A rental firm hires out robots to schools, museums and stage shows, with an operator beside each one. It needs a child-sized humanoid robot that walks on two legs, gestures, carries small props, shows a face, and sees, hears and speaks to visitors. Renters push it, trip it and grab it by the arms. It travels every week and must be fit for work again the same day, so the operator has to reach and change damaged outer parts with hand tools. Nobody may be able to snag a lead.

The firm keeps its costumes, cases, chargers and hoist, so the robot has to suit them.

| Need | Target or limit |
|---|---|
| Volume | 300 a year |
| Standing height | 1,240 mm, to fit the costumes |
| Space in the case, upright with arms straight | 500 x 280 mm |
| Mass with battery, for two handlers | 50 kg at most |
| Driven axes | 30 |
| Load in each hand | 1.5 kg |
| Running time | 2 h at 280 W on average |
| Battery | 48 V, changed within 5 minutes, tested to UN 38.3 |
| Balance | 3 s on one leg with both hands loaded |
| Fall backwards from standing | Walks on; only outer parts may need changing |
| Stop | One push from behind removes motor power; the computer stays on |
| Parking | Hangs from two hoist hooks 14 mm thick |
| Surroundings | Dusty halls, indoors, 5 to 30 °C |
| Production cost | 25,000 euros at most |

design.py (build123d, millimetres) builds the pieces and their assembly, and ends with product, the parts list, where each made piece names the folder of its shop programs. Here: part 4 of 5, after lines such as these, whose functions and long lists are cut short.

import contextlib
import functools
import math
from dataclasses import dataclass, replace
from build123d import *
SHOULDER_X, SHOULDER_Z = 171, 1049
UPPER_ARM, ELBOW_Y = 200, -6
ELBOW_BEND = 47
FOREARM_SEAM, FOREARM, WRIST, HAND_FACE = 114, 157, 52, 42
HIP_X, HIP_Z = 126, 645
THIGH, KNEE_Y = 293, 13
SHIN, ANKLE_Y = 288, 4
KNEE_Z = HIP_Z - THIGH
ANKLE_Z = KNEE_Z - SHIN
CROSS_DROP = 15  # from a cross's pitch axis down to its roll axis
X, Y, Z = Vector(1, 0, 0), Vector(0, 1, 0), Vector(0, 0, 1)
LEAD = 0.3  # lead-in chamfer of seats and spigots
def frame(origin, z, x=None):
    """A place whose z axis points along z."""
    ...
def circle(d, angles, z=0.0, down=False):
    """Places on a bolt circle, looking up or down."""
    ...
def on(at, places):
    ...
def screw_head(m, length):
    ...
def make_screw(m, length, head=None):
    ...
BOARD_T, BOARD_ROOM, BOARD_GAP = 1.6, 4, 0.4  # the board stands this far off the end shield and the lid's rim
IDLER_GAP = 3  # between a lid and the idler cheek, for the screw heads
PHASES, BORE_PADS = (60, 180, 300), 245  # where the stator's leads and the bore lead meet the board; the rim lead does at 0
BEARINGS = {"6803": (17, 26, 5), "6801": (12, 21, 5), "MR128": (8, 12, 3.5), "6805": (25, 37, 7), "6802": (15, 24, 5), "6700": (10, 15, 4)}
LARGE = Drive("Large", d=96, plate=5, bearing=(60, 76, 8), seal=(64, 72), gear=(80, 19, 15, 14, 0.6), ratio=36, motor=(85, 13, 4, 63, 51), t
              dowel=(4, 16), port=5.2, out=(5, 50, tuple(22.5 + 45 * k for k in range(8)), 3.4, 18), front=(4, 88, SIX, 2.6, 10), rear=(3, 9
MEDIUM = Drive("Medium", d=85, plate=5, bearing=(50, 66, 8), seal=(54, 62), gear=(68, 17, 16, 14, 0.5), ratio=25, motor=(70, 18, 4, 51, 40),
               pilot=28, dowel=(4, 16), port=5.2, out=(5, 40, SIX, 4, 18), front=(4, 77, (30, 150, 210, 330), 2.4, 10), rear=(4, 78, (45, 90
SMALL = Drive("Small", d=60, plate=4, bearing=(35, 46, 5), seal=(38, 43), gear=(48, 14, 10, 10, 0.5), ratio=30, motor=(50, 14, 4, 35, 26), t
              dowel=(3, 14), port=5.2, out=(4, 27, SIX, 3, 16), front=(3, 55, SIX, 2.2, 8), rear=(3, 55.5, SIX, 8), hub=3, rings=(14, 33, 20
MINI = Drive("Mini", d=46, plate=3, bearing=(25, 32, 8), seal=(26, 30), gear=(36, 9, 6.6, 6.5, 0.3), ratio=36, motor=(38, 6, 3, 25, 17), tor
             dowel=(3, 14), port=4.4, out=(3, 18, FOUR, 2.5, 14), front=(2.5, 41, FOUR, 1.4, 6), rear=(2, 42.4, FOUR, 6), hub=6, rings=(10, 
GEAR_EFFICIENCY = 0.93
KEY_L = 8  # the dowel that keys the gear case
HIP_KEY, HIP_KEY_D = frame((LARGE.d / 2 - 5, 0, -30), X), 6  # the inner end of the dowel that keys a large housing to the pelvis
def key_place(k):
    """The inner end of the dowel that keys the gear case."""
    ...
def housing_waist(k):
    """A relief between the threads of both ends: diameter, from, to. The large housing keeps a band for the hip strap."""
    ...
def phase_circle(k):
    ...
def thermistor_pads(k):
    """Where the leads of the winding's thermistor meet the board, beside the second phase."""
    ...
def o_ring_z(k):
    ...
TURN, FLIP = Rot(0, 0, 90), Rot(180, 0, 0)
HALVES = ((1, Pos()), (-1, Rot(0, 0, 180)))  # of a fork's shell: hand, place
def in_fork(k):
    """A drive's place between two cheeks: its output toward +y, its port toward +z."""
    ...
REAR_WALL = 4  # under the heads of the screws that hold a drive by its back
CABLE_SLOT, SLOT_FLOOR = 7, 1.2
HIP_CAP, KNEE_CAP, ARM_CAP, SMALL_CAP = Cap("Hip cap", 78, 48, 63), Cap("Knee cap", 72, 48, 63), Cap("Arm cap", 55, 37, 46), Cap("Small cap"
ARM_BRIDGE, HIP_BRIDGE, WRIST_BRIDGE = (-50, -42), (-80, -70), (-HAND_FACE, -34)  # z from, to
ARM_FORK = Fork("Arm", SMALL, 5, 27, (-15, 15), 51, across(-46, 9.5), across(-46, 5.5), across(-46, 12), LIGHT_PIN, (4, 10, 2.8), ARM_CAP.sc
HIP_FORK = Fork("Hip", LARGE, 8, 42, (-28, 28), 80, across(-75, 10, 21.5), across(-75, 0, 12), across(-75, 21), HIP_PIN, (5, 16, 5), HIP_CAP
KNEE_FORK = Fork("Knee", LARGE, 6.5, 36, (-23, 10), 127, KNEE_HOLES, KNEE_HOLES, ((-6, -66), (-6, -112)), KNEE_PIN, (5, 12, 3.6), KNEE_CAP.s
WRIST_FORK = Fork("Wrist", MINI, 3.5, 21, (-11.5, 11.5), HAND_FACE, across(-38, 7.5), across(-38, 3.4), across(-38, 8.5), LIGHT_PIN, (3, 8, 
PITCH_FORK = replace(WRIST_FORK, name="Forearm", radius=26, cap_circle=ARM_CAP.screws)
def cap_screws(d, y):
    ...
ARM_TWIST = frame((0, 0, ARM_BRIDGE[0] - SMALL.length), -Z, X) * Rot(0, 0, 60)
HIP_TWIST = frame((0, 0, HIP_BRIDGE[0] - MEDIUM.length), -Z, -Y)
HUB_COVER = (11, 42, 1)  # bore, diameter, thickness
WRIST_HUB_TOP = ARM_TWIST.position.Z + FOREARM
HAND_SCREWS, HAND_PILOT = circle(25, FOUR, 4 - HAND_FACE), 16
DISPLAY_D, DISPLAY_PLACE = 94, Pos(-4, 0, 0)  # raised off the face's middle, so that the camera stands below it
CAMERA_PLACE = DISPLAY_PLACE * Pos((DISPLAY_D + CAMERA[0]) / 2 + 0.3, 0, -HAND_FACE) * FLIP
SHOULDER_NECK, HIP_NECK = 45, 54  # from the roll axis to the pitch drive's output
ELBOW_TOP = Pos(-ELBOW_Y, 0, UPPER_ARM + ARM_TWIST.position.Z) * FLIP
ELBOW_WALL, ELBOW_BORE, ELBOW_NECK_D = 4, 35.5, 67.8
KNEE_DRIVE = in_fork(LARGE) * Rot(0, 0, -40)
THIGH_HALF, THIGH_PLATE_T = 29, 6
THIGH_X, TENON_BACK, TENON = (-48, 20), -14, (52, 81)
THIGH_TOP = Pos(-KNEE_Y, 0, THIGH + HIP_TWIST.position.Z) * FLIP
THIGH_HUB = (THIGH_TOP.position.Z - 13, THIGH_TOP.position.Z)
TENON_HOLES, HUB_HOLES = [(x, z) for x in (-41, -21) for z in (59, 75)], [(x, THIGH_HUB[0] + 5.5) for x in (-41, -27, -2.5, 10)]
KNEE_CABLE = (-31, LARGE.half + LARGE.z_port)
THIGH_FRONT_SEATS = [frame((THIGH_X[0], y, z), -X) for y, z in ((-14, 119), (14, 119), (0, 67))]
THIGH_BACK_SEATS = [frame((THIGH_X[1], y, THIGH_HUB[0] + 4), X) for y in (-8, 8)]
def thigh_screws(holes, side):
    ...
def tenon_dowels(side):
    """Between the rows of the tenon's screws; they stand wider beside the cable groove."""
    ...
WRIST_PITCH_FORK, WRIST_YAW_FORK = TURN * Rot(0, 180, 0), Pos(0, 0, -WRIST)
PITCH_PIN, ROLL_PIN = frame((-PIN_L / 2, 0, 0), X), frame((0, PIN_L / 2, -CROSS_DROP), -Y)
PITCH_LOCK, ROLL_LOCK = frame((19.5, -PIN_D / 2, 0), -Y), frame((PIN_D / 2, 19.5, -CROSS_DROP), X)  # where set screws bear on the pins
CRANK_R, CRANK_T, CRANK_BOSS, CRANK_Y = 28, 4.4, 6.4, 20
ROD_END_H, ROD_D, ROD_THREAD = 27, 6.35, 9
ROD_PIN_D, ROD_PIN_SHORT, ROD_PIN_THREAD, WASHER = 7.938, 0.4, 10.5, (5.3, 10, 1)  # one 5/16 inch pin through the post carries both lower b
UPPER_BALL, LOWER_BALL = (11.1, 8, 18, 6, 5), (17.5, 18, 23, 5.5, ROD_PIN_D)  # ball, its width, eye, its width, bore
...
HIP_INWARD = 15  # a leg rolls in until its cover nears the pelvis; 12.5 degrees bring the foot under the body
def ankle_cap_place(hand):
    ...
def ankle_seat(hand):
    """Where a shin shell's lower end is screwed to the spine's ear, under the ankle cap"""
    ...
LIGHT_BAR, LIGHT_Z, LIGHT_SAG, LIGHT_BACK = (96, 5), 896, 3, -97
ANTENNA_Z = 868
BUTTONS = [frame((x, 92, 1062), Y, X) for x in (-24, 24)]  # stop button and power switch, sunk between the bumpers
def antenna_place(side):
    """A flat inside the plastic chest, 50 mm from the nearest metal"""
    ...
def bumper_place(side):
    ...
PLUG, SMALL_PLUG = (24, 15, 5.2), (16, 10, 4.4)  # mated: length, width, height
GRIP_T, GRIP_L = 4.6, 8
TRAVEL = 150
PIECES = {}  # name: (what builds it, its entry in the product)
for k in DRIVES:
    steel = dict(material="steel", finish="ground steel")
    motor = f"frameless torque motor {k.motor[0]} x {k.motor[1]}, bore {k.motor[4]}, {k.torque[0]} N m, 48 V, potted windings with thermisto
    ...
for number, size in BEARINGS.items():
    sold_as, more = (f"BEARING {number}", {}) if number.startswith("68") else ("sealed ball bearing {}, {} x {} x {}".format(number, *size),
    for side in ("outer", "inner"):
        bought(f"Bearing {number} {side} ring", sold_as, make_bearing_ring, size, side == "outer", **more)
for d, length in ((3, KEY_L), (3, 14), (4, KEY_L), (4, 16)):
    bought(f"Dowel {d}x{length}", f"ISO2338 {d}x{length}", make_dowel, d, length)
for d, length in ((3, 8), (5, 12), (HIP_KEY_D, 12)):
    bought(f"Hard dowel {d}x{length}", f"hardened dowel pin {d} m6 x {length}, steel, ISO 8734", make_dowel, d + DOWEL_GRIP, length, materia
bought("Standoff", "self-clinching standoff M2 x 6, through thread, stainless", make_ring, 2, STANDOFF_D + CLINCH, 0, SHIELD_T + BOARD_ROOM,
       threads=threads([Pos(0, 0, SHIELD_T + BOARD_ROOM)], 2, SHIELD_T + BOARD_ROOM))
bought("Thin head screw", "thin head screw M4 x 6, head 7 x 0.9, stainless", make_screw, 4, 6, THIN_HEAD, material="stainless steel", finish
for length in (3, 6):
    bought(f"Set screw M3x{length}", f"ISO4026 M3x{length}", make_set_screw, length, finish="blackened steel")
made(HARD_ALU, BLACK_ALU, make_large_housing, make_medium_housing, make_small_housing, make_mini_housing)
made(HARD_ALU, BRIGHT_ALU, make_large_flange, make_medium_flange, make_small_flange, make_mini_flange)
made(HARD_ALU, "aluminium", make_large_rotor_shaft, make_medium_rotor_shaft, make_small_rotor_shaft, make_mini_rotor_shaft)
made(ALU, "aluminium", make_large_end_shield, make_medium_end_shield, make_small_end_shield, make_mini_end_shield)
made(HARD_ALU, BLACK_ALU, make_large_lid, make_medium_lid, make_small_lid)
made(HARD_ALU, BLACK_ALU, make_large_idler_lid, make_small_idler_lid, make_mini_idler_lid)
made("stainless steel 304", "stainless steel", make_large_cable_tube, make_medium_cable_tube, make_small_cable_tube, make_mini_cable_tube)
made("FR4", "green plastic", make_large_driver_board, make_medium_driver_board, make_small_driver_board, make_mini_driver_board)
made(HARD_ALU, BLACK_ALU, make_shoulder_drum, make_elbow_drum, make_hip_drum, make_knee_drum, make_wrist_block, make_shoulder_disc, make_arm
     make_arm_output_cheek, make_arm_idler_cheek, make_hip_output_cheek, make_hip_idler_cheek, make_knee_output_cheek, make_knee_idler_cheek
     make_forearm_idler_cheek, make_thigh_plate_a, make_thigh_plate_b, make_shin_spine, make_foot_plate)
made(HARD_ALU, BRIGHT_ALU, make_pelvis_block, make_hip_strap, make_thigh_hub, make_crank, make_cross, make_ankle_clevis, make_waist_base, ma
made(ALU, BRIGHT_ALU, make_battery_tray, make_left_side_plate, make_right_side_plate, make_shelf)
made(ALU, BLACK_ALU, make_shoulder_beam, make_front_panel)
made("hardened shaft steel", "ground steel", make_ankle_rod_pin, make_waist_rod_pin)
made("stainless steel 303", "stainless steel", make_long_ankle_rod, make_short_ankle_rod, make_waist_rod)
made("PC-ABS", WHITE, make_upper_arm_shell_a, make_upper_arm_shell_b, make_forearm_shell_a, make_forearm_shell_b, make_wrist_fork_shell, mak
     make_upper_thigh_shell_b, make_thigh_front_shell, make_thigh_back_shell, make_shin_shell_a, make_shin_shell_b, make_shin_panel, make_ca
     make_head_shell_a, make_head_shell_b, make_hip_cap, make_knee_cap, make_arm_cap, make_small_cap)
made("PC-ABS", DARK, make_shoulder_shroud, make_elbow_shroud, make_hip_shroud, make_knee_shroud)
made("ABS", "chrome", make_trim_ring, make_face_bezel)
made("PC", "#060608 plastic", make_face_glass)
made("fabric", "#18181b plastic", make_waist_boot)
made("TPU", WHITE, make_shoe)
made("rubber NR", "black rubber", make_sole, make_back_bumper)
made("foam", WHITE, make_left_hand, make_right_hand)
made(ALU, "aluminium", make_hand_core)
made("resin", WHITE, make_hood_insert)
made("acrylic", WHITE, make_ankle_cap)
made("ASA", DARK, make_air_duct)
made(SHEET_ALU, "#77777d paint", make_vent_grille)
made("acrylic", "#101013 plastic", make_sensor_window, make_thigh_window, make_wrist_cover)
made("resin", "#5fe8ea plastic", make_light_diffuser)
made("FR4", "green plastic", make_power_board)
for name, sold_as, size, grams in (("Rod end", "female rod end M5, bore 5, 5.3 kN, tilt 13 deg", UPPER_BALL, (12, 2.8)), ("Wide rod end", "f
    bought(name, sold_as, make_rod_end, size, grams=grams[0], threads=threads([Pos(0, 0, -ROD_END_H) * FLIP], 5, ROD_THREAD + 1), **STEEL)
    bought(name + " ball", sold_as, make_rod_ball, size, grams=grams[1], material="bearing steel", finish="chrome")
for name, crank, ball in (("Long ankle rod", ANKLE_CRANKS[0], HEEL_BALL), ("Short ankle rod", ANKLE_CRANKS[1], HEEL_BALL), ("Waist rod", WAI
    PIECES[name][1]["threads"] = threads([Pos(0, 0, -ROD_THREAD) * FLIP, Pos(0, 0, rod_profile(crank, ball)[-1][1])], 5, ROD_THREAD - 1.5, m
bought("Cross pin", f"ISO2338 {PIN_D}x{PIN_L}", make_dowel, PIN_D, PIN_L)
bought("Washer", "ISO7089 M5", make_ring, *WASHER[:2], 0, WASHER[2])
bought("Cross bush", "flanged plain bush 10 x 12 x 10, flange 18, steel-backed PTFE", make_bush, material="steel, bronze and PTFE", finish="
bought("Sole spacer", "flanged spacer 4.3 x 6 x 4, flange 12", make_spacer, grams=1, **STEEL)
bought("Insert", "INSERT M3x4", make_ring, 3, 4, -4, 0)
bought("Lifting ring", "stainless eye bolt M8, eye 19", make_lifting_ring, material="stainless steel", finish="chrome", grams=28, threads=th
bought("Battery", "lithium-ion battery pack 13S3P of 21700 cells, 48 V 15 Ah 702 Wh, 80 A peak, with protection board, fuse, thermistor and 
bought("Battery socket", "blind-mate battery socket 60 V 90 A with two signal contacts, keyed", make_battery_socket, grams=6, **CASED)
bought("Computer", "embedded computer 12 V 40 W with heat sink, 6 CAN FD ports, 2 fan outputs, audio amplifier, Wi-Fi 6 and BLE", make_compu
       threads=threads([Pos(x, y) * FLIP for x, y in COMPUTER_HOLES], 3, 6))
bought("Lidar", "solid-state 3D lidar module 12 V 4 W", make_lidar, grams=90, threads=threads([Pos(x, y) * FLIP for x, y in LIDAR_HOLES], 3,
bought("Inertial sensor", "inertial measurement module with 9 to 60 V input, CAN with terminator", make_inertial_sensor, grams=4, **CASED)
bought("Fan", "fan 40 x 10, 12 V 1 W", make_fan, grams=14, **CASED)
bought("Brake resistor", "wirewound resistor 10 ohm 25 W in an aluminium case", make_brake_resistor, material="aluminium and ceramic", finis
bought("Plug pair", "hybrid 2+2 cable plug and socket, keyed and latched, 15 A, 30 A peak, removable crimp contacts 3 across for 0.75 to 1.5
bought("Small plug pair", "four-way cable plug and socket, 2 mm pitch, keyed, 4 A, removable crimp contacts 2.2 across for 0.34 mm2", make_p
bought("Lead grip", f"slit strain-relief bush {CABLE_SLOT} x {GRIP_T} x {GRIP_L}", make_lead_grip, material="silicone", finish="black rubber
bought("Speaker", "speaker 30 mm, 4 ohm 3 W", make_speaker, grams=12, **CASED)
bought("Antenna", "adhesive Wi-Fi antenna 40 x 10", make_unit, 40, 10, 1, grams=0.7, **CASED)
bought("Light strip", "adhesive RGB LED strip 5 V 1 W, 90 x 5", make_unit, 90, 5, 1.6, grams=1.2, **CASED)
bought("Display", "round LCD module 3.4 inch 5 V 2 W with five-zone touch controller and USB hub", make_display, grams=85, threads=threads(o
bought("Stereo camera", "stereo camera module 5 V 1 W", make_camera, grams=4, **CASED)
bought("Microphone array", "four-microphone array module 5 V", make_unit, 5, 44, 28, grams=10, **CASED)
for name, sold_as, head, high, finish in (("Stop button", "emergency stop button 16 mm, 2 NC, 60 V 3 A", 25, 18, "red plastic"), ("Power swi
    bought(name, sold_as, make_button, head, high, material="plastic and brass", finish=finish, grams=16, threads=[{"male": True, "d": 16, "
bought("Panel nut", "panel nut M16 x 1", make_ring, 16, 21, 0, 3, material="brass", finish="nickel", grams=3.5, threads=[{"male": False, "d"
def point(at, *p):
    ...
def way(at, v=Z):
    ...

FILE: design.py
class Robot:
    """Gathers the copies, and what joins, moves, drives and feeds them."""

    def __init__(self):
        self.places, self.bodies = {}, {"pelvis": []}
        self.joins, self.joints, self.couples, self.loops, self.drives, self.cables, self.tools, self.order = [], [], [], [], [], [], [], []
        self.benches = [self.order]

    def copy(self, piece, at, body):
        self.places.setdefault(piece, []).append(at)
        name = f"{piece}-{len(self.places[piece])}"
        self.bodies.setdefault(body, []).append(name)
        return name

    def step(self, names, comes, travel=TRAVEL, **how):
        steps = self.benches[-1]
        first = not any("put" in s for s in steps)
        steps.append({"put": names} if first else {"put": names, **(how or {"from": list(comes), "travel": travel})})

    def put(self, piece, at, body, comes=Z, join=None, travel=TRAVEL):
        """One copy, which comes from that side of its own frame; join is (copy, kind)."""
        name = self.copy(piece, at, body)
        self.step([name], way(at, comes), travel)
        if join:
            self.joins.append([name, *join])
        return name

    def screws(self, m, length, places, body):
        piece = f"Screw M{m}x{length:g}"
        PIECES.setdefault(piece, (functools.partial(make_screw, m, length), {"bought": f"{screw_head(m, length)[0]} M{m}x{length:g}", "finish": "blackened steel"}))
        for comes in dict.fromkeys(tuple(way(p)) for p in places):
            self.step([self.copy(piece, p, body) for p in places if tuple(way(p)) == comes], comes)

    def bearing(self, kind, at, outer, inner, comes, joins=("glue", "press")):
        """Both rings; outer and inner are (body, the copy that seats the ring)."""
        rings = [self.copy(f"{kind} {side} ring", at, body) for side, (body, _) in (("outer", outer), ("inner", inner))]
        self.step(rings, way(at, comes))
        self.joins += [[ring, seat, join] for ring, (_, seat), join in zip(rings, (outer, inner), joins)]

    @contextlib.contextmanager
    def aside(self, name, comes, **how):
        """What is put within is built aside, and then comes as one."""
        self.benches.append([])
        yield
        steps = self.benches.pop()
        self.benches[-1].append({"group": name, "steps": steps})
        self.step(["@" + name], comes, **how)

    def hinge(self, name, parent, child, at, axis, limits=None):
        self.joints.append({"name": name, "type": "hinge", "on": parent, "moves": child, "at": point(at), "axis": list(axis), **({"range": list(limits)} if limits else {})})

    def cable(self, d, *runs):
        """Each run is (body, frame, corner, corner, ...); the cable rounds each corner at 3.4 times its thickness."""
        corners = [(body, Vector(point(at, *p))) for body, at, *points in runs for p in points]
        legs = [b[1] - a[1] for a, b in zip(corners, corners[1:])]
        through = [(*corners[0], legs[0])]
        for (body, p), a, b in zip(corners[1:], legs, legs[1:]):
            reach = min(max(3.4 * d * math.tan(math.radians(a.get_angle(b)) / 2), 2), 0.49 * a.length * (1 + (a is legs[0])), 0.49 * b.length * (1 + (b is legs[-1])))
            through += [(body, p - reach * a.normalized(), a), (body, p + reach * b.normalized(), b)]
        through.append((*corners[-1], legs[-1]))
        self.cables.append({"d": d, "finish": "black rubber", "through": [[body, [round(c, 2) for c in p], [round(c, 3) for c in w.normalized()]] for body, p, w in through]})

    def drive(self, name, k, at, case, output, comes, clock=0, stub=False, fork=None, lid_screws=True):
        """Builds one drive aside and puts it at its place. Gives its housing, stator and rotor, and the sun and carrier of its gearing. In a fork, its lid brings the idler bearing."""
        size, rotor, out = k.name, name + " rotor", at * Rot(0, 0, clock)
        with self.aside(name + " drive", way(at, comes)):
            shell = self.put(f"{size} housing", at, case)
            self.put(f"{size} lip seal", at, case, join=(shell, "press"))
            self.put(f"{size} grommet", at * frame((k.mouth / 2 + LEAD, 0, k.z_port), X), case, join=(shell, "glue"))
            hub = f"{size} flange-{len(self.places.get(f'{size} flange', [])) + 1}"
            self.bearing(f"{size} output bearing", at * Pos(0, 0, k.z_gear), (case, shell), (output, hub), -Z, ("press", "press"))
            gears = [self.copy(f"{size} gear case", at, case), self.copy(f"{size} planet carrier", out, output), self.copy(f"{size} sun", at, rotor)]
            self.step(gears, way(at, -Z))
            self.put("Dowel 3x8", at * key_place(k), case, join=(shell, "press"))
            self.put(f"{size} flange", out, output)
            self.put("Dowel {}x{}".format(*k.dowel), out * Pos(k.out[1] / 2, 0, 3 - k.dowel[1]), output, join=(hub, "press"))
            tube = self.put(f"{size} cable tube", at, output, join=(hub, "glue"))
            stator = self.put(f"{size} stator", at, case, -Z, (shell, "glue"))
            with self.aside(rotor, way(at, -Z)):
                spindle = self.put(f"{size} rotor shaft", at, rotor)
                magnets = self.put(f"{size} rotor", at, rotor, join=(spindle, "glue"))
                self.bearing(f"Bearing {k.rotor_bearing}", at * Pos(0, 0, k.z_case + 1 - k.journal[2]), (case, gears[0]), (rotor, spindle), Z)
                seat = f"{size} end shield-{len(self.places.get(f'{size} end shield', [])) + 1}"
                self.bearing(f"Bearing {k.rotor_bearing}", at * Pos(0, 0, k.z_shield - 1), (case, seat), (rotor, spindle), -Z)
            with self.aside(name + " shield", way(at, -Z)):
                self.put(f"{size} end shield", at, case, join=(shell, "press"))
                posts = [self.copy("Standoff", place, case) for place in on(at, k.standoffs)]
                self.step(posts, way(at))
            self.put(f"{size} rotor encoder ring", at, rotor, -Z, (spindle, "glue"))
            self.put(f"{size} output encoder ring", at, output, -Z, (tube, "glue"))
            self.put(f"{size} driver board", at * Pos(0, 0, k.z_back), case, -Z)  # slides over the stator's leads, which are soldered from behind
            self.screws(2, 6, on(at, k.board_screws), case)
            with self.aside(name + " lid", way(at, -Z)):
                back = self.put(f"{size} idler lid" if stub or fork else f"{size} lid", at, case)
                if fork:  # pressed on while the bare lid lies on an anvil; the idler cheek later slides over the outer ring
                    idler = f"{fork.name} idler cheek-{len(self.places.get(f'{fork.name} idler cheek', [])) + 1}"
                    self.bearing(f"Bearing {k.idler}", at * Pos(0, 0, -k.length - IDLER_GAP / 2) * FLIP, (output, idler), (case, back), Z)
                self.put(f"{size} O-ring", at * Pos(0, 0, o_ring_z(k)), case)
            if lid_screws:
                self.screws(k.rear[0], k.rear[3], on(at, k.rear_screws()), case)
        self.joins += [[gears[0], shell, "glue"], [gears[2], spindle, "glue"], *([post, seat, "press"] for post in posts)]
        if not k.nip:
            self.joins.append([gears[1], last(self, f"{size} output bearing inner ring"), "glue"])
        for hole in circle(phase_circle(k), PHASES):
            self.cable(1.4, (case, at * hole, (0, 0, k.z_shield + 1), (0, 0, k.z_board)))
        x, y = thermistor_pads(k)
        self.cable(0.6, (case, at, (x, 1.5, k.z_shield + 1), (x, 1.5, k.z_room), (x, y, k.z_board)))
        return shell, stator, magnets, gears[2], gears[1]

    def geared(self, name, k, at, parent, child, axis, limits, comes, carried=False, **how):
        """A hinge with its drive on the axis. carried: the housing rides on the child, and the output holds the parent."""
        case, output = (child, parent) if carried else (parent, child)
        shell, stator, magnets, sun, carrier = self.drive(name, k, at, case, output, comes, **how)
        self.hinge(name, parent, child, at, axis, limits)
        self.hinge(name + " rotor", case, name + " rotor", at, axis)
        self.couples.append({"follows": name + " rotor", "drive": name, "ratio": -k.ratio if carried else k.ratio, "between": [sun, carrier], "unit": True})
        return shell, [stator, magnets]

    def rate(self, joint, k, motor, lever=1.0, share=1, **more):
        rated, peak, rpm = k.torque
        gain = k.ratio * GEAR_EFFICIENCY * lever * share
        self.drives.append({"joint": joint, "by": motor, "rated": math.floor(rated * gain * 10) / 10, "peak": math.floor(peak * gain), "speed": math.floor(rpm * 6 / k.ratio / lever), "brake": False, **more})

    def axis(self, name, k, *where, **how):
        shell, motor = self.geared(name, k, *where, **how)
        self.rate(name, k, motor)
        return shell

    def placed(self, piece):
        shape = PIECES[piece][0]()
        return [Compound.cast(shape.wrapped.Moved(at.wrapped)) for at in self.places[piece]]


# ---------------------------------------------------------------- Harness
# A drive is closed on the bench with two tails, each of two FEP leads for 48 V and a CAN pair: the rim lead leaves by the port, and the bore lead runs behind the board to the cable tube or the lid's bore.
# They are soldered in plated holes outside the encoder rings and staked with silicone; in tube and stub they wear a PTFE sleeve. The tails of two drives meet in a plug, under a cover that comes off.
# Tails and leg leads come with their contacts crimped on, staggered, and without housings. So they pass waist tube, pilot bores and idler bearings (10 or more) as a bundle of 6 at most.
# At each plug's step the contacts click into their housings; a release tool takes them out again, so that nothing is soldered or cut on the robot.
# The last drive of a chain has one tail, and the jumper of its 120 ohm terminator is closed. Each run is drawn as one of its leads
LEG_CABLE, ARM_CABLE, THIN_CABLE = 2, 1.6, 1.2  # 1.5, 0.75 and 0.34 mm2
PORT_RUN, WAIST_LANE = 14, 2.2  # from a port along the housing to the leads' lane, which lies this far off the middle of a plug on the waist


def bend(d):
    """Room for a quarter turn of a lead."""
    return 3.5 * d


def backward(*runs):
    return [(body, at, *points[::-1]) for body, at, *points in runs[::-1]]


def rim_lead(k):
    return phase_circle(k) / 2, 0, k.z_port


def bore_lead(k, d, at, case, forward=False, past=0.0):
    """Along the board's back to the axis, or so far past it."""
    z = k.z_back - d / 2 - 0.05
    return case, at * Rot(0, 0, BORE_PADS), (phase_circle(k) / 2, 0, z), (-past, 0, k.z_rear + d / 2 + 0.1 if forward else z)


def through_output(k, d, at, case, output, past=0.0):
    return (*bore_lead(k, d, at, case, True, past), (-past, 0, k.z_case)), (output, at * Rot(0, 0, BORE_PADS), (-past, 0, k.z_gear))


def plugged(r, d, body, at, before, after, comes=Z, seat=None, travel=TRAVEL, across=0.0, fall=0.0, rise=0.0):
    """A plug pair with the runs that fall toward its -x end and lead away from its +x end; it is taped to its seat."""
    piece, (length, _, high) = ("Small plug pair", SMALL_PLUG) if d == THIN_CABLE else ("Plug pair", PLUG)
    end, turn = length / 2, length / 2 + bend(d)
    r.cable(d, *before, (body, at, (-turn, across, high / 2 + fall), (-end, across, high / 2)))
    r.cable(d, (body, at, (end, across, high / 2), (turn, across, high / 2 + rise)), *after)
    return r.put(piece, at, body, comes, seat and (seat, "glue"), travel)


def polar(radius, z, *angles):
    return [(radius * math.cos(math.radians(a)), radius * math.sin(math.radians(a)), z) for a in angles]


def on_waist(k, angle):
    """The place of a plug that lies across a housing's waist."""
    return Rot(0, 0, angle) * frame((k.waist_d / 2, 0, k.z_port + PORT_RUN - WAIST_LANE), X, Y)


def into_port(k, d, at, case, rise=4.3):
    return case, at, (k.d / 2 + rise - d / 2, 0, k.z_port - 0.5), rim_lead(k)


def under_shroud(r, k, d, drum, carrier, parent, child, shell):
    """From the drive that carries a drum, half round the drive in it to the plug, and round the other half to its port."""
    at, radius, lane = drum * in_fork(k), (k.waist_d + PLUG[2]) / 2, k.z_port + PORT_RUN
    down = (child, at, (radius + 3.2 * (k is LARGE), 0, 2 - k.half), *polar(radius + 1.6 * (k is LARGE), lane, 500 / radius), *polar(radius, lane, *range(40, 140, 22)))
    up = (child, at, *polar(radius, lane, *range(240, 345, 25)), (k.d / 2 + 2.2 * (k is LARGE), 0, lane))
    plugged(r, d, child, at * on_waist(k, 180), (*through_output(k, d, carrier, parent, child), down), (up, into_port(k, d, at, child)), seat=shell, across=WAIST_LANE)


def out_of_idler(r, f, d, drive, at, case, child):
    """Through the idler stub, in a loop under the cap that takes up the joint's turn, and into a grip in the cheek's slot."""
    k, over, loop = f.drive, -f.outer - d / 2 - 0.2, 2 * bend(d)
    slot, level = -BEARINGS[k.idler][1] / 2 - 2, -k.half - SLOT_FLOOR - GRIP_T / 2
    grip = slot - (11 if f is KNEE_FORK else 16)
    r.put("Lead grip", at * Pos(0, level, grip), child, -Y, (last(r, f"{f.name} idler cheek"), "glue"), 20)
    return (bore_lead(k, d, drive, case), (case, at, (0, over, 0)),
            (child, at, (0, over, loop), (loop, over, loop), (loop, over, slot + 1.2 * loop), (0, over, slot - 1), (0, level, grip + GRIP_L / 2), (0, level, grip - GRIP_L / 2 - 0.5)))


def to_twist(r, f, k, d, drum, at, drive, case, child, angle):
    """Down the idler cheek to a plug along the twist drive's waist, and back up to its port."""
    radius, turn = (k.waist_d + PLUG[2]) / 2, housing_waist(k)[0][2] - 2
    line = at * drive * Rot(0, 0, angle)
    down = child, at, (0, -max(k.d / 2 + d, f.drive.half + SLOT_FLOOR) - d, -f.length)
    plug = line * frame((k.waist_d / 2, 0, turn - bend(d) - PLUG[0] / 2), X, Z)
    up = (child, at * drive, (radius, 0, turn), (k.d / 2 + d, 0, k.z_port + PORT_RUN))
    plugged(r, d, child, plug, (*out_of_idler(r, f, d, drum * in_fork(f.drive), at, case, child), down), (up, into_port(k, d, at * drive, child)), seat=last(r, f"{k.name} housing"), travel=20, fall=0.4 * (k.d - k.waist_d))


def to_knee(r, knee, thigh, lower):
    plug = frame((KNEE_CABLE[0] - 5, -THIGH_HALF, 102), Y, -Z)
    before = *through_output(MEDIUM, LEG_CABLE, knee * THIGH_TOP * Rot(0, 0, 180), thigh, lower), (lower, knee, (-KNEE_Y, 0, THIGH_HUB[0] - 4))
    after = (lower, knee, (*KNEE_CABLE, TENON[0] + 7)), into_port(LARGE, LEG_CABLE, knee * KNEE_DRIVE, lower, 2.4)
    plugged(r, LEG_CABLE, lower, knee * plug, before, after, -Y, last(r, "Thigh plate b"), across=-5)


def to_ankle(r, knee, ankle, lower, shin):
    d, (first, second) = LEG_CABLE, (ankle * crank[1] for crank in ANKLE_CRANKS)
    over, behind = -KNEE_FORK.outer - d / 2 - 0.2, -SMALL.length - 3
    feeds = ((*out_of_idler(r, KNEE_FORK, d, knee * KNEE_DRIVE, knee, lower, shin), (shin, knee, (0, over, -47), (-29, over, -48))),
             ((*bore_lead(SMALL, d, first, shin, past=-2.5), (-2.5, 0, behind)), (shin, first, (11, 14, behind), (37, 0, behind + 2), (46, 4, SMALL.z_port + 8))))
    for n, (drive, feed) in enumerate(zip((first, second), feeds), len(r.places["Small housing"]) - 1):
        after = (shin, drive, (SMALL.d / 2 + 2, 0, SMALL.z_port + PORT_RUN)), into_port(SMALL, d, drive, shin, 5)
        plugged(r, d, shin, drive * on_waist(SMALL, -54), feed, after, seat=f"Small housing-{n}", travel=8, across=WAIST_LANE)


def to_elbow(r, link, upper, elbow_link, shell):
    """Down the drum's neck and half round the drive to the plug, which lies along its waist under the slim shroud."""
    k, d, at, lift = SMALL, ARM_CABLE, link * in_fork(SMALL), 2.3
    radius, middle, lane, turn = (k.waist_d + PLUG[2]) / 2, sum(housing_waist(k)[0][1:]) / 2, k.z_port + PORT_RUN, PLUG[0] / 2 + bend(d)
    neck = elbow_link, link, (ELBOW_TOP.position.X, 0, 60)
    down = elbow_link, at, (radius, 0, middle + 12), *polar(radius, middle + 13, *range(24, 125, 24)), *polar(radius + lift, middle + turn, 150, 178)
    up = elbow_link, at, *polar(radius + lift, middle - turn, 230, 250), *polar(radius, lane - 5, 272), *polar(radius, lane, 294, 314, 334), (k.d / 2, 0, lane)
    before = *through_output(k, d, link * ELBOW_TOP * Rot(0, 0, 150), upper, elbow_link), neck, down
    plugged(r, d, elbow_link, at * Rot(0, 0, 204) * frame((k.waist_d / 2, 0, middle), X, -Z), before, (up, into_port(k, d, at, elbow_link)), seat=shell, fall=lift, rise=lift)


def to_wrist(r, elbow, pitch, forearm, cuff, wrist):
    d, over, level = THIN_CABLE, -PITCH_FORK.outer - 1.4, WRIST_BRIDGE[1] + SMALL_PLUG[2] / 2
    plug = pitch * Rot(0, 0, -52) * Pos(SMALL_PLUG[0] / 2 + bend(d), 0, WRIST_BRIDGE[1])
    after = (cuff, pitch, (22, over, level), (-2, over, -17), (9, over, -2), (9, over, 9), (0, over, 9)), (wrist, pitch, (0, over, 0)), *backward(bore_lead(MINI, d, pitch * in_fork(MINI), wrist))
    plugged(r, d, cuff, plug, through_output(SMALL, d, elbow * ARM_TWIST, forearm, cuff), after, X, last(r, "Wrist cover"))


def within_wrist(r, pitch, yaw, wrist):
    d, port, level = THIN_CABLE, MINI.half + MINI.z_port, WRIST / 2
    reach = SMALL_PLUG[0] / 2 + bend(d)
    before = (wrist, pitch * in_fork(MINI), rim_lead(MINI)), (wrist, pitch, (0, port, level), (-port - 2 * reach, port, level))
    plugged(r, d, wrist, pitch * Pos(-port - reach, 0, level - SMALL_PLUG[2] / 2), before, [(wrist, yaw * in_fork(MINI), rim_lead(MINI))], -Y)


# Where the sockets stand on the power board
SOCKETS = {"battery": (0, -37), "gauge": (14, -40), "computer": (-24, -38), "head": (24, -40), "left arm": (42, -27), "right arm": (-42, -27), "left leg": (42, 19), "right leg": (-42, 19), "waist": (42, -4),
           "left brake": (29, 39), "right brake": (-29, 39), "stop": (-14, 39), "switch": (14, 39)}

def to_hips(r, block):
    """Both legs' leads come down the waist drive's tube, and leave the pelvis by its two windows for the plugs on its front."""
    d, hips, waist, seat = LEG_CABLE, Pos(0, 0, HIP_Z), Pos(0, 0, WAIST_Z), block
    for n, (s, side) in enumerate(SIDES):
        x, z = PLUG[0] / 2 + bend(d), LEG_PLUG_Z + 2 * s
        before = (from_board(f"{side} leg"), outward(s, 1), ("torso", waist, (s * 78, 46, 70), (s * 46, 44, 8), (s * 42, 0, -8)), ("waist", waist, (s * 32, 0, -32), (s * 2.6, 0, -32)),
                  ("pelvis", hips, (-s, 2.4 * s, PELVIS_TOP + 8), (-s, 2.4 * s, PELVIS_TOP - 6), (-s * x, -22, z)))
        after = ("pelvis", hips, (s * x, -22, z)), ("pelvis", hip_drive(s), (LARGE.d / 2 + 5.6, 0, LARGE.z_port), rim_lead(LARGE))
        seat = plugged(r, d, "pelvis", hips * frame((0, -PELVIS_HALF - n * PLUG[2], LEG_PLUG_Z), -Y, s * X), before, after, seat=seat, across=2)


def from_board(socket, rise=20):
    return "torso", POWER_PLACE, (*SOCKETS[socket], BOARD_T), (*SOCKETS[socket], rise)


def outward(s, lane):
    """Over the back of the shelf, beside the battery, and out through the side plate's window."""
    x, y, z = s * (SIDE_IN - 2), 66 + 3 * lane, 984 - 9 * lane
    return "torso", Pos(), (x, y, POWER_PLACE.position.Z + 20), (x, y, z), (x, 46, z - 6), (s * 78, 46, z - 18)


def round_waist(r, base, spine_):
    d, waist, yaw = ARM_CABLE, Pos(0, 0, WAIST_Z), Pos(0, 0, HIP_Z) * WAIST_DRIVE
    left, right = (waist * crank[1] for crank in WAIST_CRANKS)
    behind, port, z = (0, 0, -SMALL.length - 8), CRANK_Y + SMALL.z_port, WAIST_CRANKS[0][1].position.Z
    r.cable(d, from_board("waist"), outward(1, 2), ("torso", Pos(), (84, 10, 925), (84, -42, 915)), *backward((*bore_lead(SMALL, d, left, "torso"), behind)))
    before = ("torso", left, rim_lead(SMALL)), ("torso", waist, (6, port, z), (6, port, z + 18))
    after = ("torso", waist, (-6, port, z - 18), (-6, port, z)), ("torso", right, rim_lead(SMALL))
    plugged(r, d, "torso", waist * frame((0, SPINE_Y[0], z), -Y, -Z), before, after, seat=spine_)
    before = (*bore_lead(SMALL, d, right, "torso"), behind), ("torso", waist, (-10, -46, 10), (-40, -20, -10))
    after = backward(*through_output(MEDIUM, d, yaw, "pelvis", "waist"))
    plugged(r, d, "waist", waist * Pos(-25, -11, WAIST_DISC[1]), before, (("waist", waist, (0, -3, WAIST_DISC[1] + 2)), *after), -Y, base)
    r.cable(d, ("pelvis", yaw, rim_lead(MEDIUM), *polar(49, MEDIUM.z_port, 0, 30, 60, 90)), ("pelvis", Pos(0, 0, HIP_Z) * IMU_PLACE, (0, -6, 4)))


def torso_harness(r):
    here, top, front = Pos(), POWER_PLACE.position.Z + BOARD_T, PANEL_Y[0] - 8
    above, below = COMPUTER_Z + COMPUTER[1] / 2, COMPUTER_Z - COMPUTER[1] / 2
    for lead in (-4, 4):
        r.cable(3.4, ("torso", here, (lead, PANEL_Y[1] + 2, DECK_Z + 6), (lead, PANEL_Y[1] + 2, top + 24)), ("torso", POWER_PLACE * Pos(lead, 0), *from_board("battery", 25.6)[:1:-1]))
    r.cable(THIN_CABLE, from_board("gauge", 14), ("torso", here, (12, PANEL_Y[1] + 2, top + 12), (12, PANEL_Y[1] + 2, DECK_Z + 6)))
    (window, level), inside = PANEL_WAY, PANEL_Y[1] + 9
    r.cable(2, from_board("computer", 22), ("torso", here, (5 - window, inside, top + 20), (5 - window, inside, level), (5 - window, front, level), (5 - window, front, above)))
    for s, side in SIDES:
        lane, port = s * (SIDE_IN - 6), s * (SHOULDER_X - SHOULDER_NECK + SMALL.z_port)
        behind = ("torso", here, (lane, 4, ARM_WAY[1]), (lane, *ARM_WAY), (port, *ARM_WAY), (port, ARM_WAY[0], SHOULDER_Z)), ("torso", shoulder_drive(s), rim_lead(SMALL))
        r.cable(ARM_CABLE, from_board(f"{side} arm"), *behind)
        r.cable(ARM_CABLE, from_board(f"{side} brake"), outward(s, 0)[:-1], ("torso", brake_place(s), (60, 0, 7), (13.5, 0, 7)))
        r.cable(THIN_CABLE, ("torso", here, (s * 40, front, above), (s * 40, front + 6, SPEAKER_Z), (s * (SPEAKER_X - 9), front + 6, SPEAKER_Z)))
        fan = s * (FAN_X + 2.5), PANEL_Y[0] - 3.2
        r.cable(THIN_CABLE, ("torso", here, (s * 46, front, above), (s * 46, front, above + 7), (*fan, above + 7), (*fan, COMPUTER_Z + FAN / 2)))
        r.cable(THIN_CABLE, ("torso", here, (s * 30, front, below), (s * 30, front, ANTENNA_Z)), ("torso", antenna_place(s), (-15, 0, 1)))
    for socket, button in zip(("stop", "switch"), BUTTONS):
        r.cable(THIN_CABLE, from_board(socket, 26), ("torso", button, (0, -10, -40), (0, 0, -40), (0, 0, -24)))
    r.cable(2, ("torso", here, (0, front, above), (0, front, SENSOR_Z - 14)))
    r.cable(THIN_CABLE, ("torso", here, (0, front, below), (0, front, LIGHT_Z), (0, LIGHT_BACK + 1.6, LIGHT_Z)))
    neck = backward(*through_output(MINI, THIN_CABLE, HEAD_FRAME * HEAD_DRIVE, "head", "torso"))
    r.cable(THIN_CABLE, from_board("head", 32), ("torso", HEAD_FRAME, (-2, 0, -87), (0, 0, -72)), *neck)
    # The display's USB link keeps its plugs on: it passes behind the neck, in a loop that takes up the head's turn.
    to_neck = "torso", here, (-3 - window, front, above), (-3 - window, front, level), (-3 - window, inside, level), (-3 - window, inside, top + 21), (-32, -20, top + 21), (-32, 40, top + 21)
    r.cable(2.5, to_neck, ("torso", HEAD_FRAME, (82, 24, -70), (82, -8, -66), (58, -8, -84), (33, 0, -84)), ("head", HEAD_FRAME, (32, 0, -64), (32, 0, 12)), ("head", HEAD_FORK * DISPLAY_PLACE, (0, 0, -22), (0, 0, -HAND_FACE)))
    r.cable(THIN_CABLE, ("head", HEAD_FORK, (28, -3, -HAND_FACE), (28, -3, -30), (46, -13, -30), (46, -13, -HAND_FACE)))  # from the display's hub to the camera
    r.cable(THIN_CABLE, ("head", HEAD_FORK, (-28, -16, -HAND_FACE), (-28, -16, -29), (-35.5, -16, -29)))  # and to the microphones


def onto_output(r, k, at, body, screws=None, wall=0):
    r.screws(k.out[0], k.out[4] + wall, on(at * Pos(0, 0, wall), screws or k.out_screws), body)


def by_front(r, k, at, body):
    r.screws(k.front[0], k.front[4], on(at, k.front_screws), body)


def by_rear(r, k, at, body, wall=REAR_WALL):
    r.screws(k.rear[0], k.rear[3] + wall, on(at, k.rear_screws(wall)), body)


def close_fork(r, f, at, body, between=None, joined=True):
    """The output cheek, what lies between the cheeks, and the idler cheek, which is bonded over the drive's idler bearing."""
    k = f.drive
    r.put(f"{f.name} output cheek", at, body, Y)
    onto_output(r, k, at * in_fork(k), body)
    if between:
        pin_cheek(r, f, at, body)
        between()
        r.screws(*f.screw[:2], on(at, f.screws(1)), body)
    r.put(f"{f.name} idler cheek", at, body, -Y)
    if joined:
        r.screws(*f.screw[:2], on(at, f.screws(-1)), body)


def pin_cheek(r, f, at, body):
    for place in on(at, f.pins()):
        r.put("Hard dowel {}x{}".format(*f.pin), place, body, join=(last(r, f"{f.name} output cheek"), "press"), travel=20)


def last(r, piece):
    return f"{piece}-{len(r.places[piece])}"


def dress_fork(r, at, body, shells, c, joint):
    for half, piece in zip((at, at * Rot(0, 0, 180)), shells):
        shell = r.put(piece, half, body, Y)
        seat, length = (WRIST_FORK.outer + 2.5, 6) if joint == "ear" else (LEDGES[joint] + CAP_FLOOR[1], SHELL_SCREWS[joint])
        r.screws(2.5, length, on(half, cap_screws(c.screws, seat)), body)
        r.put(c.name, half * cap_place(joint), body, join=(shell, "snap"))


def with_inserts(r, piece, at, body, seats, comes):
    with r.aside(f"{body} {piece.lower()}", comes):
        shell = r.put(piece, at, body)
        for seat in seats:
            r.put("Insert", seat * FLIP, body, join=(shell, "press"))  # knurled and set with heat
    return shell


def from_behind(seats, wall):
    return [seat * Pos(0, 0, -wall) * FLIP for seat in seats]


def in_wells(r, seats, body):
    r.screws(3, 8, [seat * Pos(0, 0, 2.5) for seat in seats], body)


def twist(r, name, k, piece, at, drive, parent, child, limits, wall=REAR_WALL, clock=0):
    """A bridge with the twist drive under it."""
    with r.aside(name + " bridge", way(at, -Y)):
        r.put(piece, at, parent)
        r.axis(name, k, at * drive, parent, child, way(at), limits, Z, lid_screws=False, clock=clock)
        by_rear(r, k, at * drive, parent, wall)


def cross(r, at, body, comes):
    with r.aside(body, comes):
        block = r.put("Cross", at, body)
        for place in BUSH_PLACES:
            r.put("Cross bush", at * place, body, join=(block, "press"))


def crank_drives(r, name, at, body, cranks):
    """Two drives with their cranks in a spine; gives their motors."""
    motors = []
    for n, crank in enumerate(cranks, 1):
        label, drive, lever = f"{name} crank {n}", at * crank[1], at * crank_place(*crank)
        clock = Vector(way(drive, X)).get_signed_angle(Vector(way(lever, X)), Vector(way(drive)))
        motors.append(r.geared(label, SMALL, drive, body, label, way(drive), None, -Z, clock=clock)[1])
        by_front(r, SMALL, drive, body)
        r.put("Crank", lever, label)
        onto_output(r, SMALL, lever, label)
    return motors


def push_rods(r, name, at, post, cranks, ball, pin_piece, pieces):
    r.put(pin_piece, at * frame((0, ball.Y, ball.Z), X), post)
    for n, (crank, piece) in enumerate(zip(cranks, pieces), 1):
        label, lever, side = f"{name} rod {n}", f"{name} crank {n}", crank[0]
        upper, lower = rod_line(crank, ball)
        up = (upper - lower).normalized()
        with r.aside(label, None, path=[way(at, 20 * side * X), way(at, TRAVEL * (Y + Z / 5))]):
            r.put(piece, at * frame(lower + up * ROD_END_H, up), label)
            for end, centre, out, pin, body in (("Rod end", upper, up, Y, lever), ("Wide rod end", lower, -up, X, post)):
                r.step([r.copy(end, at * frame(centre, out, pin.cross(out)), label), r.copy(end + " ball", at * frame(centre, pin), body)], way(at, out))
        r.screws(5, 14, [at * frame(upper + Y * UPPER_BALL[1] / 2, Y)], lever)
        foot = at * frame(lower + side * X * LOWER_BALL[1] / 2, side * X)
        r.put("Washer", foot, post)
        r.screws(5, 10, [foot * Pos(0, 0, WASHER[2])], post)
        r.joints.append({"name": label, "type": "ball", "on": lever, "moves": label, "at": point(at, *upper), "axis": way(at, up)})
        r.loops.append({"type": "ball", "between": [label, post], "at": point(at, *lower), "axis": way(at, X)})


def cross_pin(r, at, place, body, ears):
    lock, length = (PITCH_LOCK, 6) if place is PITCH_PIN else (ROLL_LOCK, 3)
    r.put("Cross pin", at * place, body, join=(ears, "press"))
    r.put(f"Set screw M3x{length}", at * lock * Pos(0, 0, length), body, travel=12)


def rate_cross(r, name, motors, cranks, ball):
    upper, lower = rod_line(cranks[0], ball)
    crank, pitch, roll = (abs(arm.cross(upper - lower).dot(axis)) for arm, axis in ((upper - cranks[0][1].position, Y), (lower, X), (lower + CROSS_DROP * Z, Y)))
    r.rate(name + " pitch", SMALL, motors[0], pitch / crank, 2, **{"with": name + " roll"})
    r.rate(name + " roll", SMALL, motors[1], roll / crank, 2, **{"with": name + " pitch"})


def leg(r, s, side):
    hip, thigh, lower, shin, foot = (f"{side} {link}" for link in ("hip", "upper thigh", "lower thigh", "shin", "foot"))
    fork = Pos(s * HIP_X, 0, HIP_Z)
    drum, floor = fork * Rot(0, -90 * s, 0), Pos(s * HIP_X, 0, 0)
    knee, ankle = floor * Pos(0, KNEE_Y, KNEE_Z) * TURN, floor * Pos(0, ANKLE_Y, ANKLE_Z)

    r.put("Hip drum", drum, hip, -Z)
    onto_output(r, LARGE, drum * Pos(0, 0, HIP_NECK) * FLIP, hip)
    housing_ = r.axis(f"{side} hip roll", LARGE, drum * in_fork(LARGE), hip, thigh, -s * Y, (-HIP_INWARD, 100), -Z, fork=HIP_FORK, clock=90 * s)
    by_front(r, LARGE, drum * in_fork(LARGE), hip)
    under_shroud(r, LARGE, LEG_CABLE, drum, hip_drive(s), "pelvis", hip, housing_)
    r.put("Hip shroud", drum, hip, -Z, (housing_, "glue"))  # all shrouds sit on tape and peel off
    close_fork(r, HIP_FORK, fork, thigh, lambda: twist(r, f"{side} hip yaw", MEDIUM, "Hip bridge", fork, HIP_TWIST, thigh, lower, (-157, 157), 6, 180))
    to_twist(r, HIP_FORK, MEDIUM, LEG_CABLE, drum, fork, HIP_TWIST, hip, thigh, 25)

    shells = ("Upper thigh shell a", "Upper thigh shell b")[::s]
    dress_fork(r, fork, thigh, shells, HIP_CAP, "hip")
    by_front(r, MEDIUM, fork * HIP_TWIST, thigh)
    for angle, shell in zip((0, 180), shells):
        r.put("Thigh window", fork * Rot(0, 0, angle) * THIGH_WINDOW, thigh, join=(last(r, shell), "glue"))
    r.put("Thigh hub", knee, lower, -Z)
    onto_output(r, MEDIUM, knee * THIGH_TOP, lower)

    def spine_():
        with r.aside(shin + " spine", way(knee, -Y)):
            r.put("Shin spine", ankle, shin)
            rate_cross(r, f"{side} ankle", crank_drives(r, f"{side} ankle", ankle, shin, ANKLE_CRANKS), ANKLE_CRANKS, HEEL_BALL)

    with r.aside(f"{side} lower leg", -Z):
        tenon = r.put("Knee drum", knee, lower)
        for piece, face in (("Thigh plate a", 1), ("Thigh plate b", -1)):
            for place in tenon_dowels(face):
                r.put("Dowel 4x8", knee * place * Pos(0, 0, -KEY_L / 2), lower, join=(tenon, "press"))
            r.put(piece, knee, lower, face * Y)
            r.screws(5, 12, on(knee, thigh_screws(TENON_HOLES, face)), lower)
        housing_ = r.axis(f"{side} knee", LARGE, knee * KNEE_DRIVE, lower, shin, X, (-10, 148), -Z, fork=KNEE_FORK, clock=40)
        by_front(r, LARGE, knee * KNEE_DRIVE, lower)
        r.put("Knee shroud", knee, lower, -Z, (housing_, "glue"))
        close_fork(r, KNEE_FORK, knee, shin, spine_)
        to_ankle(r, knee, ankle, lower, shin)
        with r.aside(foot, -Z):
            r.put("Foot plate", floor, foot)
            clevis = r.put("Ankle clevis", ankle, foot)
            r.screws(5, 16, on(floor, CLEVIS_SCREWS), foot)
            cross(r, ankle, f"{side} ankle cross", Z)
            cross_pin(r, ankle, ROLL_PIN, foot, clevis)
            sole = r.put("Sole", floor, foot, -Z)
            for place in on(floor, SOLE_SCREWS):
                r.put("Sole spacer", place, foot)
            r.screws(4, 10, on(floor, SOLE_SCREWS), foot)
            r.put("Shoe", floor, foot, join=(sole, "glue"))
        cross_pin(r, ankle, PITCH_PIN, shin, last(r, "Shin spine"))
        r.hinge(f"{side} ankle pitch", shin, f"{side} ankle cross", ankle, X, (-50, 30))
        r.hinge(f"{side} ankle roll", f"{side} ankle cross", foot, ankle * Pos(0, 0, -CROSS_DROP), -s * Y, (-25, 25))
        push_rods(r, f"{side} ankle", ankle, foot, ANKLE_CRANKS, HEEL_BALL, "Ankle rod pin", ("Long ankle rod", "Short ankle rod"))
        dress_fork(r, knee, shin, ("Shin shell a", "Shin shell b"), KNEE_CAP, "knee")
        for (hand, half), shell in zip(HALVES, "ab"):
            r.screws(2.5, 8, [knee * half * ankle_seat(hand) * Pos(0, 0, 2.5)], shin)
            r.put("Ankle cap", knee * half * ankle_cap_place(hand), shin, join=(last(r, f"Shin shell {shell}"), "glue"))
        with_inserts(r, "Shin panel", knee, shin, on(ankle, SHIN_PANEL_SEATS), -Y)
        r.screws(3, 35, from_behind(on(ankle, SHIN_PANEL_SEATS), SPINE_Y[1] - SPINE_Y[0]), shin)
        r.put("Calf panel", knee, shin, X)
        in_wells(r, on(ankle, CALF_SEATS), shin)
    r.screws(5, 12, on(knee, thigh_screws(HUB_HOLES, 1) + thigh_screws(HUB_HOLES, -1)), lower)
    to_knee(r, knee, thigh, lower)
    seats = on(knee, THIGH_FRONT_SEATS)
    with_inserts(r, "Thigh front shell", floor * Pos(0, 0, KNEE_Z), lower, seats, -Y)
    r.screws(3, 8, from_behind(seats[:2], 4), lower)
    r.screws(3, 40, from_behind(seats[2:], TENON_BACK - THIGH_X[0]), lower)
    r.put("Thigh back shell", floor * Pos(0, 0, KNEE_Z), lower, Y)
    in_wells(r, on(knee, THIGH_BACK_SEATS), lower)


def arm(r, s, side):
    shoulder, upper, elbow_link, forearm, cuff, wrist, hand = (f"{side} {link}" for link in ("shoulder", "upper arm", "elbow link", "forearm", "wrist fork", "wrist", "hand"))
    fork = Pos(s * SHOULDER_X, 0, SHOULDER_Z)
    drum, link = fork * Rot(0, -90 * s, 0), fork * Pos(0, ELBOW_Y, -UPPER_ARM) * TURN
    bent = fork * Pos(0, ELBOW_Y, -UPPER_ARM) * Rot(-ELBOW_BEND, 0, 0)
    elbow, block = bent * TURN, bent * Pos(0, 0, -FOREARM)
    pitch, yaw = block * WRIST_PITCH_FORK, block * WRIST_YAW_FORK

    r.put("Shoulder drum", drum, shoulder, -Z)
    onto_output(r, SMALL, drum * Pos(0, 0, SHOULDER_NECK) * FLIP, shoulder)
    housing_ = r.axis(f"{side} shoulder roll", SMALL, drum * in_fork(SMALL), shoulder, upper, -s * Y, (-10, 130), -Z, fork=ARM_FORK, clock=90 * s)
    by_front(r, SMALL, drum * in_fork(SMALL), shoulder)
    under_shroud(r, SMALL, ARM_CABLE, drum, shoulder_drive(s), "torso", shoulder, housing_)
    r.put("Shoulder shroud", drum, shoulder, -Z, (housing_, "glue"))
    close_fork(r, ARM_FORK, fork, upper, lambda: twist(r, f"{side} arm yaw", SMALL, "Arm bridge", fork, ARM_TWIST, upper, elbow_link, (-150, 150), clock=-150))
    to_twist(r, ARM_FORK, SMALL, ARM_CABLE, drum, fork, ARM_TWIST, shoulder, upper, 30)
    neck = r.put("Elbow drum", link, elbow_link, -Z)
    onto_output(r, SMALL, link * ELBOW_TOP, elbow_link, wall=ELBOW_WALL)
    housing_ = r.axis(f"{side} elbow", SMALL, link * in_fork(SMALL), elbow_link, forearm, -X, (-ELBOW_BEND, 130 - ELBOW_BEND), -Z, fork=ARM_FORK, clock=ELBOW_BEND)
    by_front(r, SMALL, link * in_fork(SMALL), elbow_link)
    to_elbow(r, link, upper, elbow_link, housing_)
    r.put("Elbow shroud", link, elbow_link, -Z, (housing_, "glue"))
    close_fork(r, ARM_FORK, elbow, forearm, lambda: twist(r, f"{side} forearm roll", SMALL, "Arm bridge", elbow, ARM_TWIST, forearm, cuff, (-110, 110), clock=120))
    to_twist(r, ARM_FORK, SMALL, ARM_CABLE, link, elbow, ARM_TWIST, elbow_link, forearm, 30)
    r.put("Wrist hub", pitch, cuff)
    onto_output(r, SMALL, pitch * Pos(0, 0, -WRIST_HUB_TOP), cuff)
    r.put("Wrist cover", pitch * Pos(0, 0, WRIST_BRIDGE[1] - HUB_COVER[2]), cuff, join=(last(r, "Wrist hub"), "glue"))

    def palm():
        with r.aside(hand, way(yaw, -Y)):
            r.put("End plate", yaw, hand)
            face = yaw * Pos(0, 0, -HAND_FACE)
            with r.aside(hand + " mould", way(yaw, -Z)):
                core, soft = r.put("Hand core", face * Rot(0, 0, 90 - 90 * s), hand), r.copy(f"{side.capitalize()} hand", face, hand)
                r.step([soft], None, in_place="poured")
            r.joins.append([soft, core, "overmould"])
            r.screws(3, 8, on(yaw, HAND_SCREWS), hand)

    with r.aside(wrist, way(block, -Z)):
        r.put("Wrist block", block, wrist)
        r.axis(f"{side} wrist pitch", MINI, pitch * in_fork(MINI), cuff, wrist, X, (-80, 80), -Z, carried=True, fork=PITCH_FORK)
        by_front(r, MINI, pitch * in_fork(MINI), wrist)
        r.axis(f"{side} wrist yaw", MINI, yaw * in_fork(MINI), wrist, hand, way(yaw, -s * Y), (-70, 70), -Z, fork=WRIST_FORK)
        by_front(r, MINI, yaw * in_fork(MINI), wrist)
        within_wrist(r, pitch, yaw, wrist)
        close_fork(r, PITCH_FORK, pitch, cuff, joined=False)
        close_fork(r, WRIST_FORK, yaw, hand, palm)
    pin_cheek(r, PITCH_FORK, pitch, cuff)
    r.screws(3, 8, on(pitch, PITCH_FORK.screws(1) + PITCH_FORK.screws(-1)), cuff)
    to_wrist(r, elbow, pitch, forearm, cuff, wrist)
    dress_fork(r, yaw, hand, ["Wrist yoke shell"] * 2, SMALL_CAP, "wrist yaw")
    dress_fork(r, pitch, cuff, ["Wrist fork shell"] * 2, ARM_CAP, "wrist pitch")
    dress_fork(r, elbow, forearm, ("Forearm shell a", "Forearm shell b"), ARM_CAP, "elbow")
    dress_fork(r, fork, upper, ("Upper arm shell a", "Upper arm shell b")[::s], ARM_CAP, "shoulder")
    for half, comes in (("a", X), ("b", -X)):
        r.put(f"Elbow cuff {half}", fork * Pos(0, 0, -UPPER_ARM), elbow_link, comes, (neck, "glue"), 60)  # on tape, like the shrouds
    r.tools.append({"on": f"{side.capitalize()} hand-1", "at": point(yaw, 0, 0, -HAND_FACE - 40), "payload_kg": 1.5})


def pelvis(r):
    at = Pos(0, 0, HIP_Z)
    block = r.put("Pelvis block", at, "pelvis")
    for s, _ in SIDES:
        r.put(f"Hard dowel {HIP_KEY_D}x12", hip_drive(s) * HIP_KEY, "pelvis", join=(block, "press"))
    r.axis("waist yaw", MEDIUM, at * WAIST_DRIVE, "pelvis", "waist", Z, (-150, 150), Z, lid_screws=False)
    by_rear(r, MEDIUM, at * WAIST_DRIVE, "pelvis")
    for s, side in SIDES:
        housing_ = r.axis(f"{side} hip pitch", LARGE, hip_drive(s), "pelvis", f"{side} hip", X, (-168, 146), -X, clock=90 - 90 * s)
        r.step([r.copy("Thin head screw", place, "pelvis") for place in on(hip_drive(s), circle(*LARGE.front[1:3], LARGE.z_front))], s * X)  # close the front threads; the thigh swings past their heads
        half = at * Rot(0, 0, 90 - 90 * s)
        r.put("Hip strap", half, "pelvis", -Z, (housing_, "clamp"))
        r.screws(4, 25, on(half, STRAP_SCREWS), "pelvis")
    to_hips(r, block)
    r.put("Inertial sensor", at * IMU_PLACE, "pelvis")
    r.screws(3, 8, on(at * IMU_PLACE, IMU_SCREWS), "pelvis")
    for half in (Pos(), Rot(0, 0, 180)):
        r.put("Pelvis shell", half, "pelvis", Y)
        r.screws(3, 8, on(half * at * Pos(0, 0, 2.4), PELVIS_TABS), "pelvis")
    with r.aside("collar", Z):
        collar = r.put("Waist collar", Pos(), "pelvis")
        r.put("Trim ring", Pos(), "pelvis", -Z, (collar, "glue"))
    by_front(r, MEDIUM, at * WAIST_DRIVE, "pelvis")


def head(r):
    drive = HEAD_FRAME * HEAD_DRIVE
    r.put("Head base", HEAD_FRAME, "head")
    r.axis("head turn", MINI, drive, "torso", "head", Z, (-60, 60), -Z, carried=True, stub=True)
    by_front(r, MINI, drive, "head")
    r.put("Neck", HEAD_FRAME, "torso", -Z)
    onto_output(r, MINI, drive, "torso")
    for side, shift in ((1, 0), (-1, MINI.half + WRIST_FORK.outer)):
        r.put("Head cheek", HEAD_FRAME * Pos(0, -shift, 0), "head", side * Y)
        r.screws(3, 10, on(HEAD_FRAME, head_base_screws(side)), "head")
    with r.aside("face", way(HEAD_FORK, -Z)):
        plate = r.put("Display plate", HEAD_FORK, "head")
        display = r.put("Display", HEAD_FORK * DISPLAY_PLACE, "head", -Z)
        r.screws(3, 8, on(HEAD_FORK * DISPLAY_PLACE, HAND_SCREWS), "head")
        r.put("Stereo camera", HEAD_FORK * CAMERA_PLACE, "head", join=(plate, "glue"))
        r.put("Microphone array", HEAD_FORK * Pos(-38, 0, -HAND_FACE), "head", join=(display, "glue"))
    r.screws(3, 10, on(HEAD_FRAME, head_cheek_screws(1)[2:] + head_cheek_screws(-1)[2:]), "head")
    dress_fork(r, HEAD_FORK, "head", ("Head shell a", "Head shell b"), SMALL_CAP, "ear")
    bezel = r.put("Face bezel", HEAD_FORK, "head", -Z, ("Head shell a-1", "glue"))
    r.put("Face glass", HEAD_FORK, "head", -Z, (bezel, "glue"))


def chest_frame(r):
    shelf = r.put("Shelf", Pos(), "torso")
    for place in shelf_dowels(1) + shelf_dowels(-1):
        r.put("Dowel 3x8", place * Pos(0, 0, -KEY_L / 2), "torso", join=(shelf, "press"))
    r.put("Power board", POWER_PLACE, "torso")
    r.screws(3, 8, [POWER_PLACE * Pos(x, y, BOARD_T) for x, y in POWER_HOLES], "torso")
    for s, side in SIDES:
        with r.aside(f"{side} side", s * X):
            plate = r.put(f"{side.capitalize()} side plate", Pos(), "torso")
            r.put("Back bumper", bumper_place(s), "torso", join=(plate, "glue"))
            r.put("Brake resistor", brake_place(s), "torso")
            r.screws(3, 8, on(brake_place(s), BRAKE_SCREWS), "torso")
            r.axis(f"{side} shoulder pitch", SMALL, shoulder_drive(s), "torso", f"{side} shoulder", X, (-170, 90), Z, lid_screws=False, clock=90)
            by_rear(r, SMALL, shoulder_drive(s), "torso")
            r.put("Shoulder disc", shoulder_drive(s), "torso")
            r.screws(3, 8, on(shoulder_drive(s), SMALL.front_screws[::2]), "torso")
            arm(r, s, side)
        r.screws(3, 16, side_screws(s)[3], "torso")
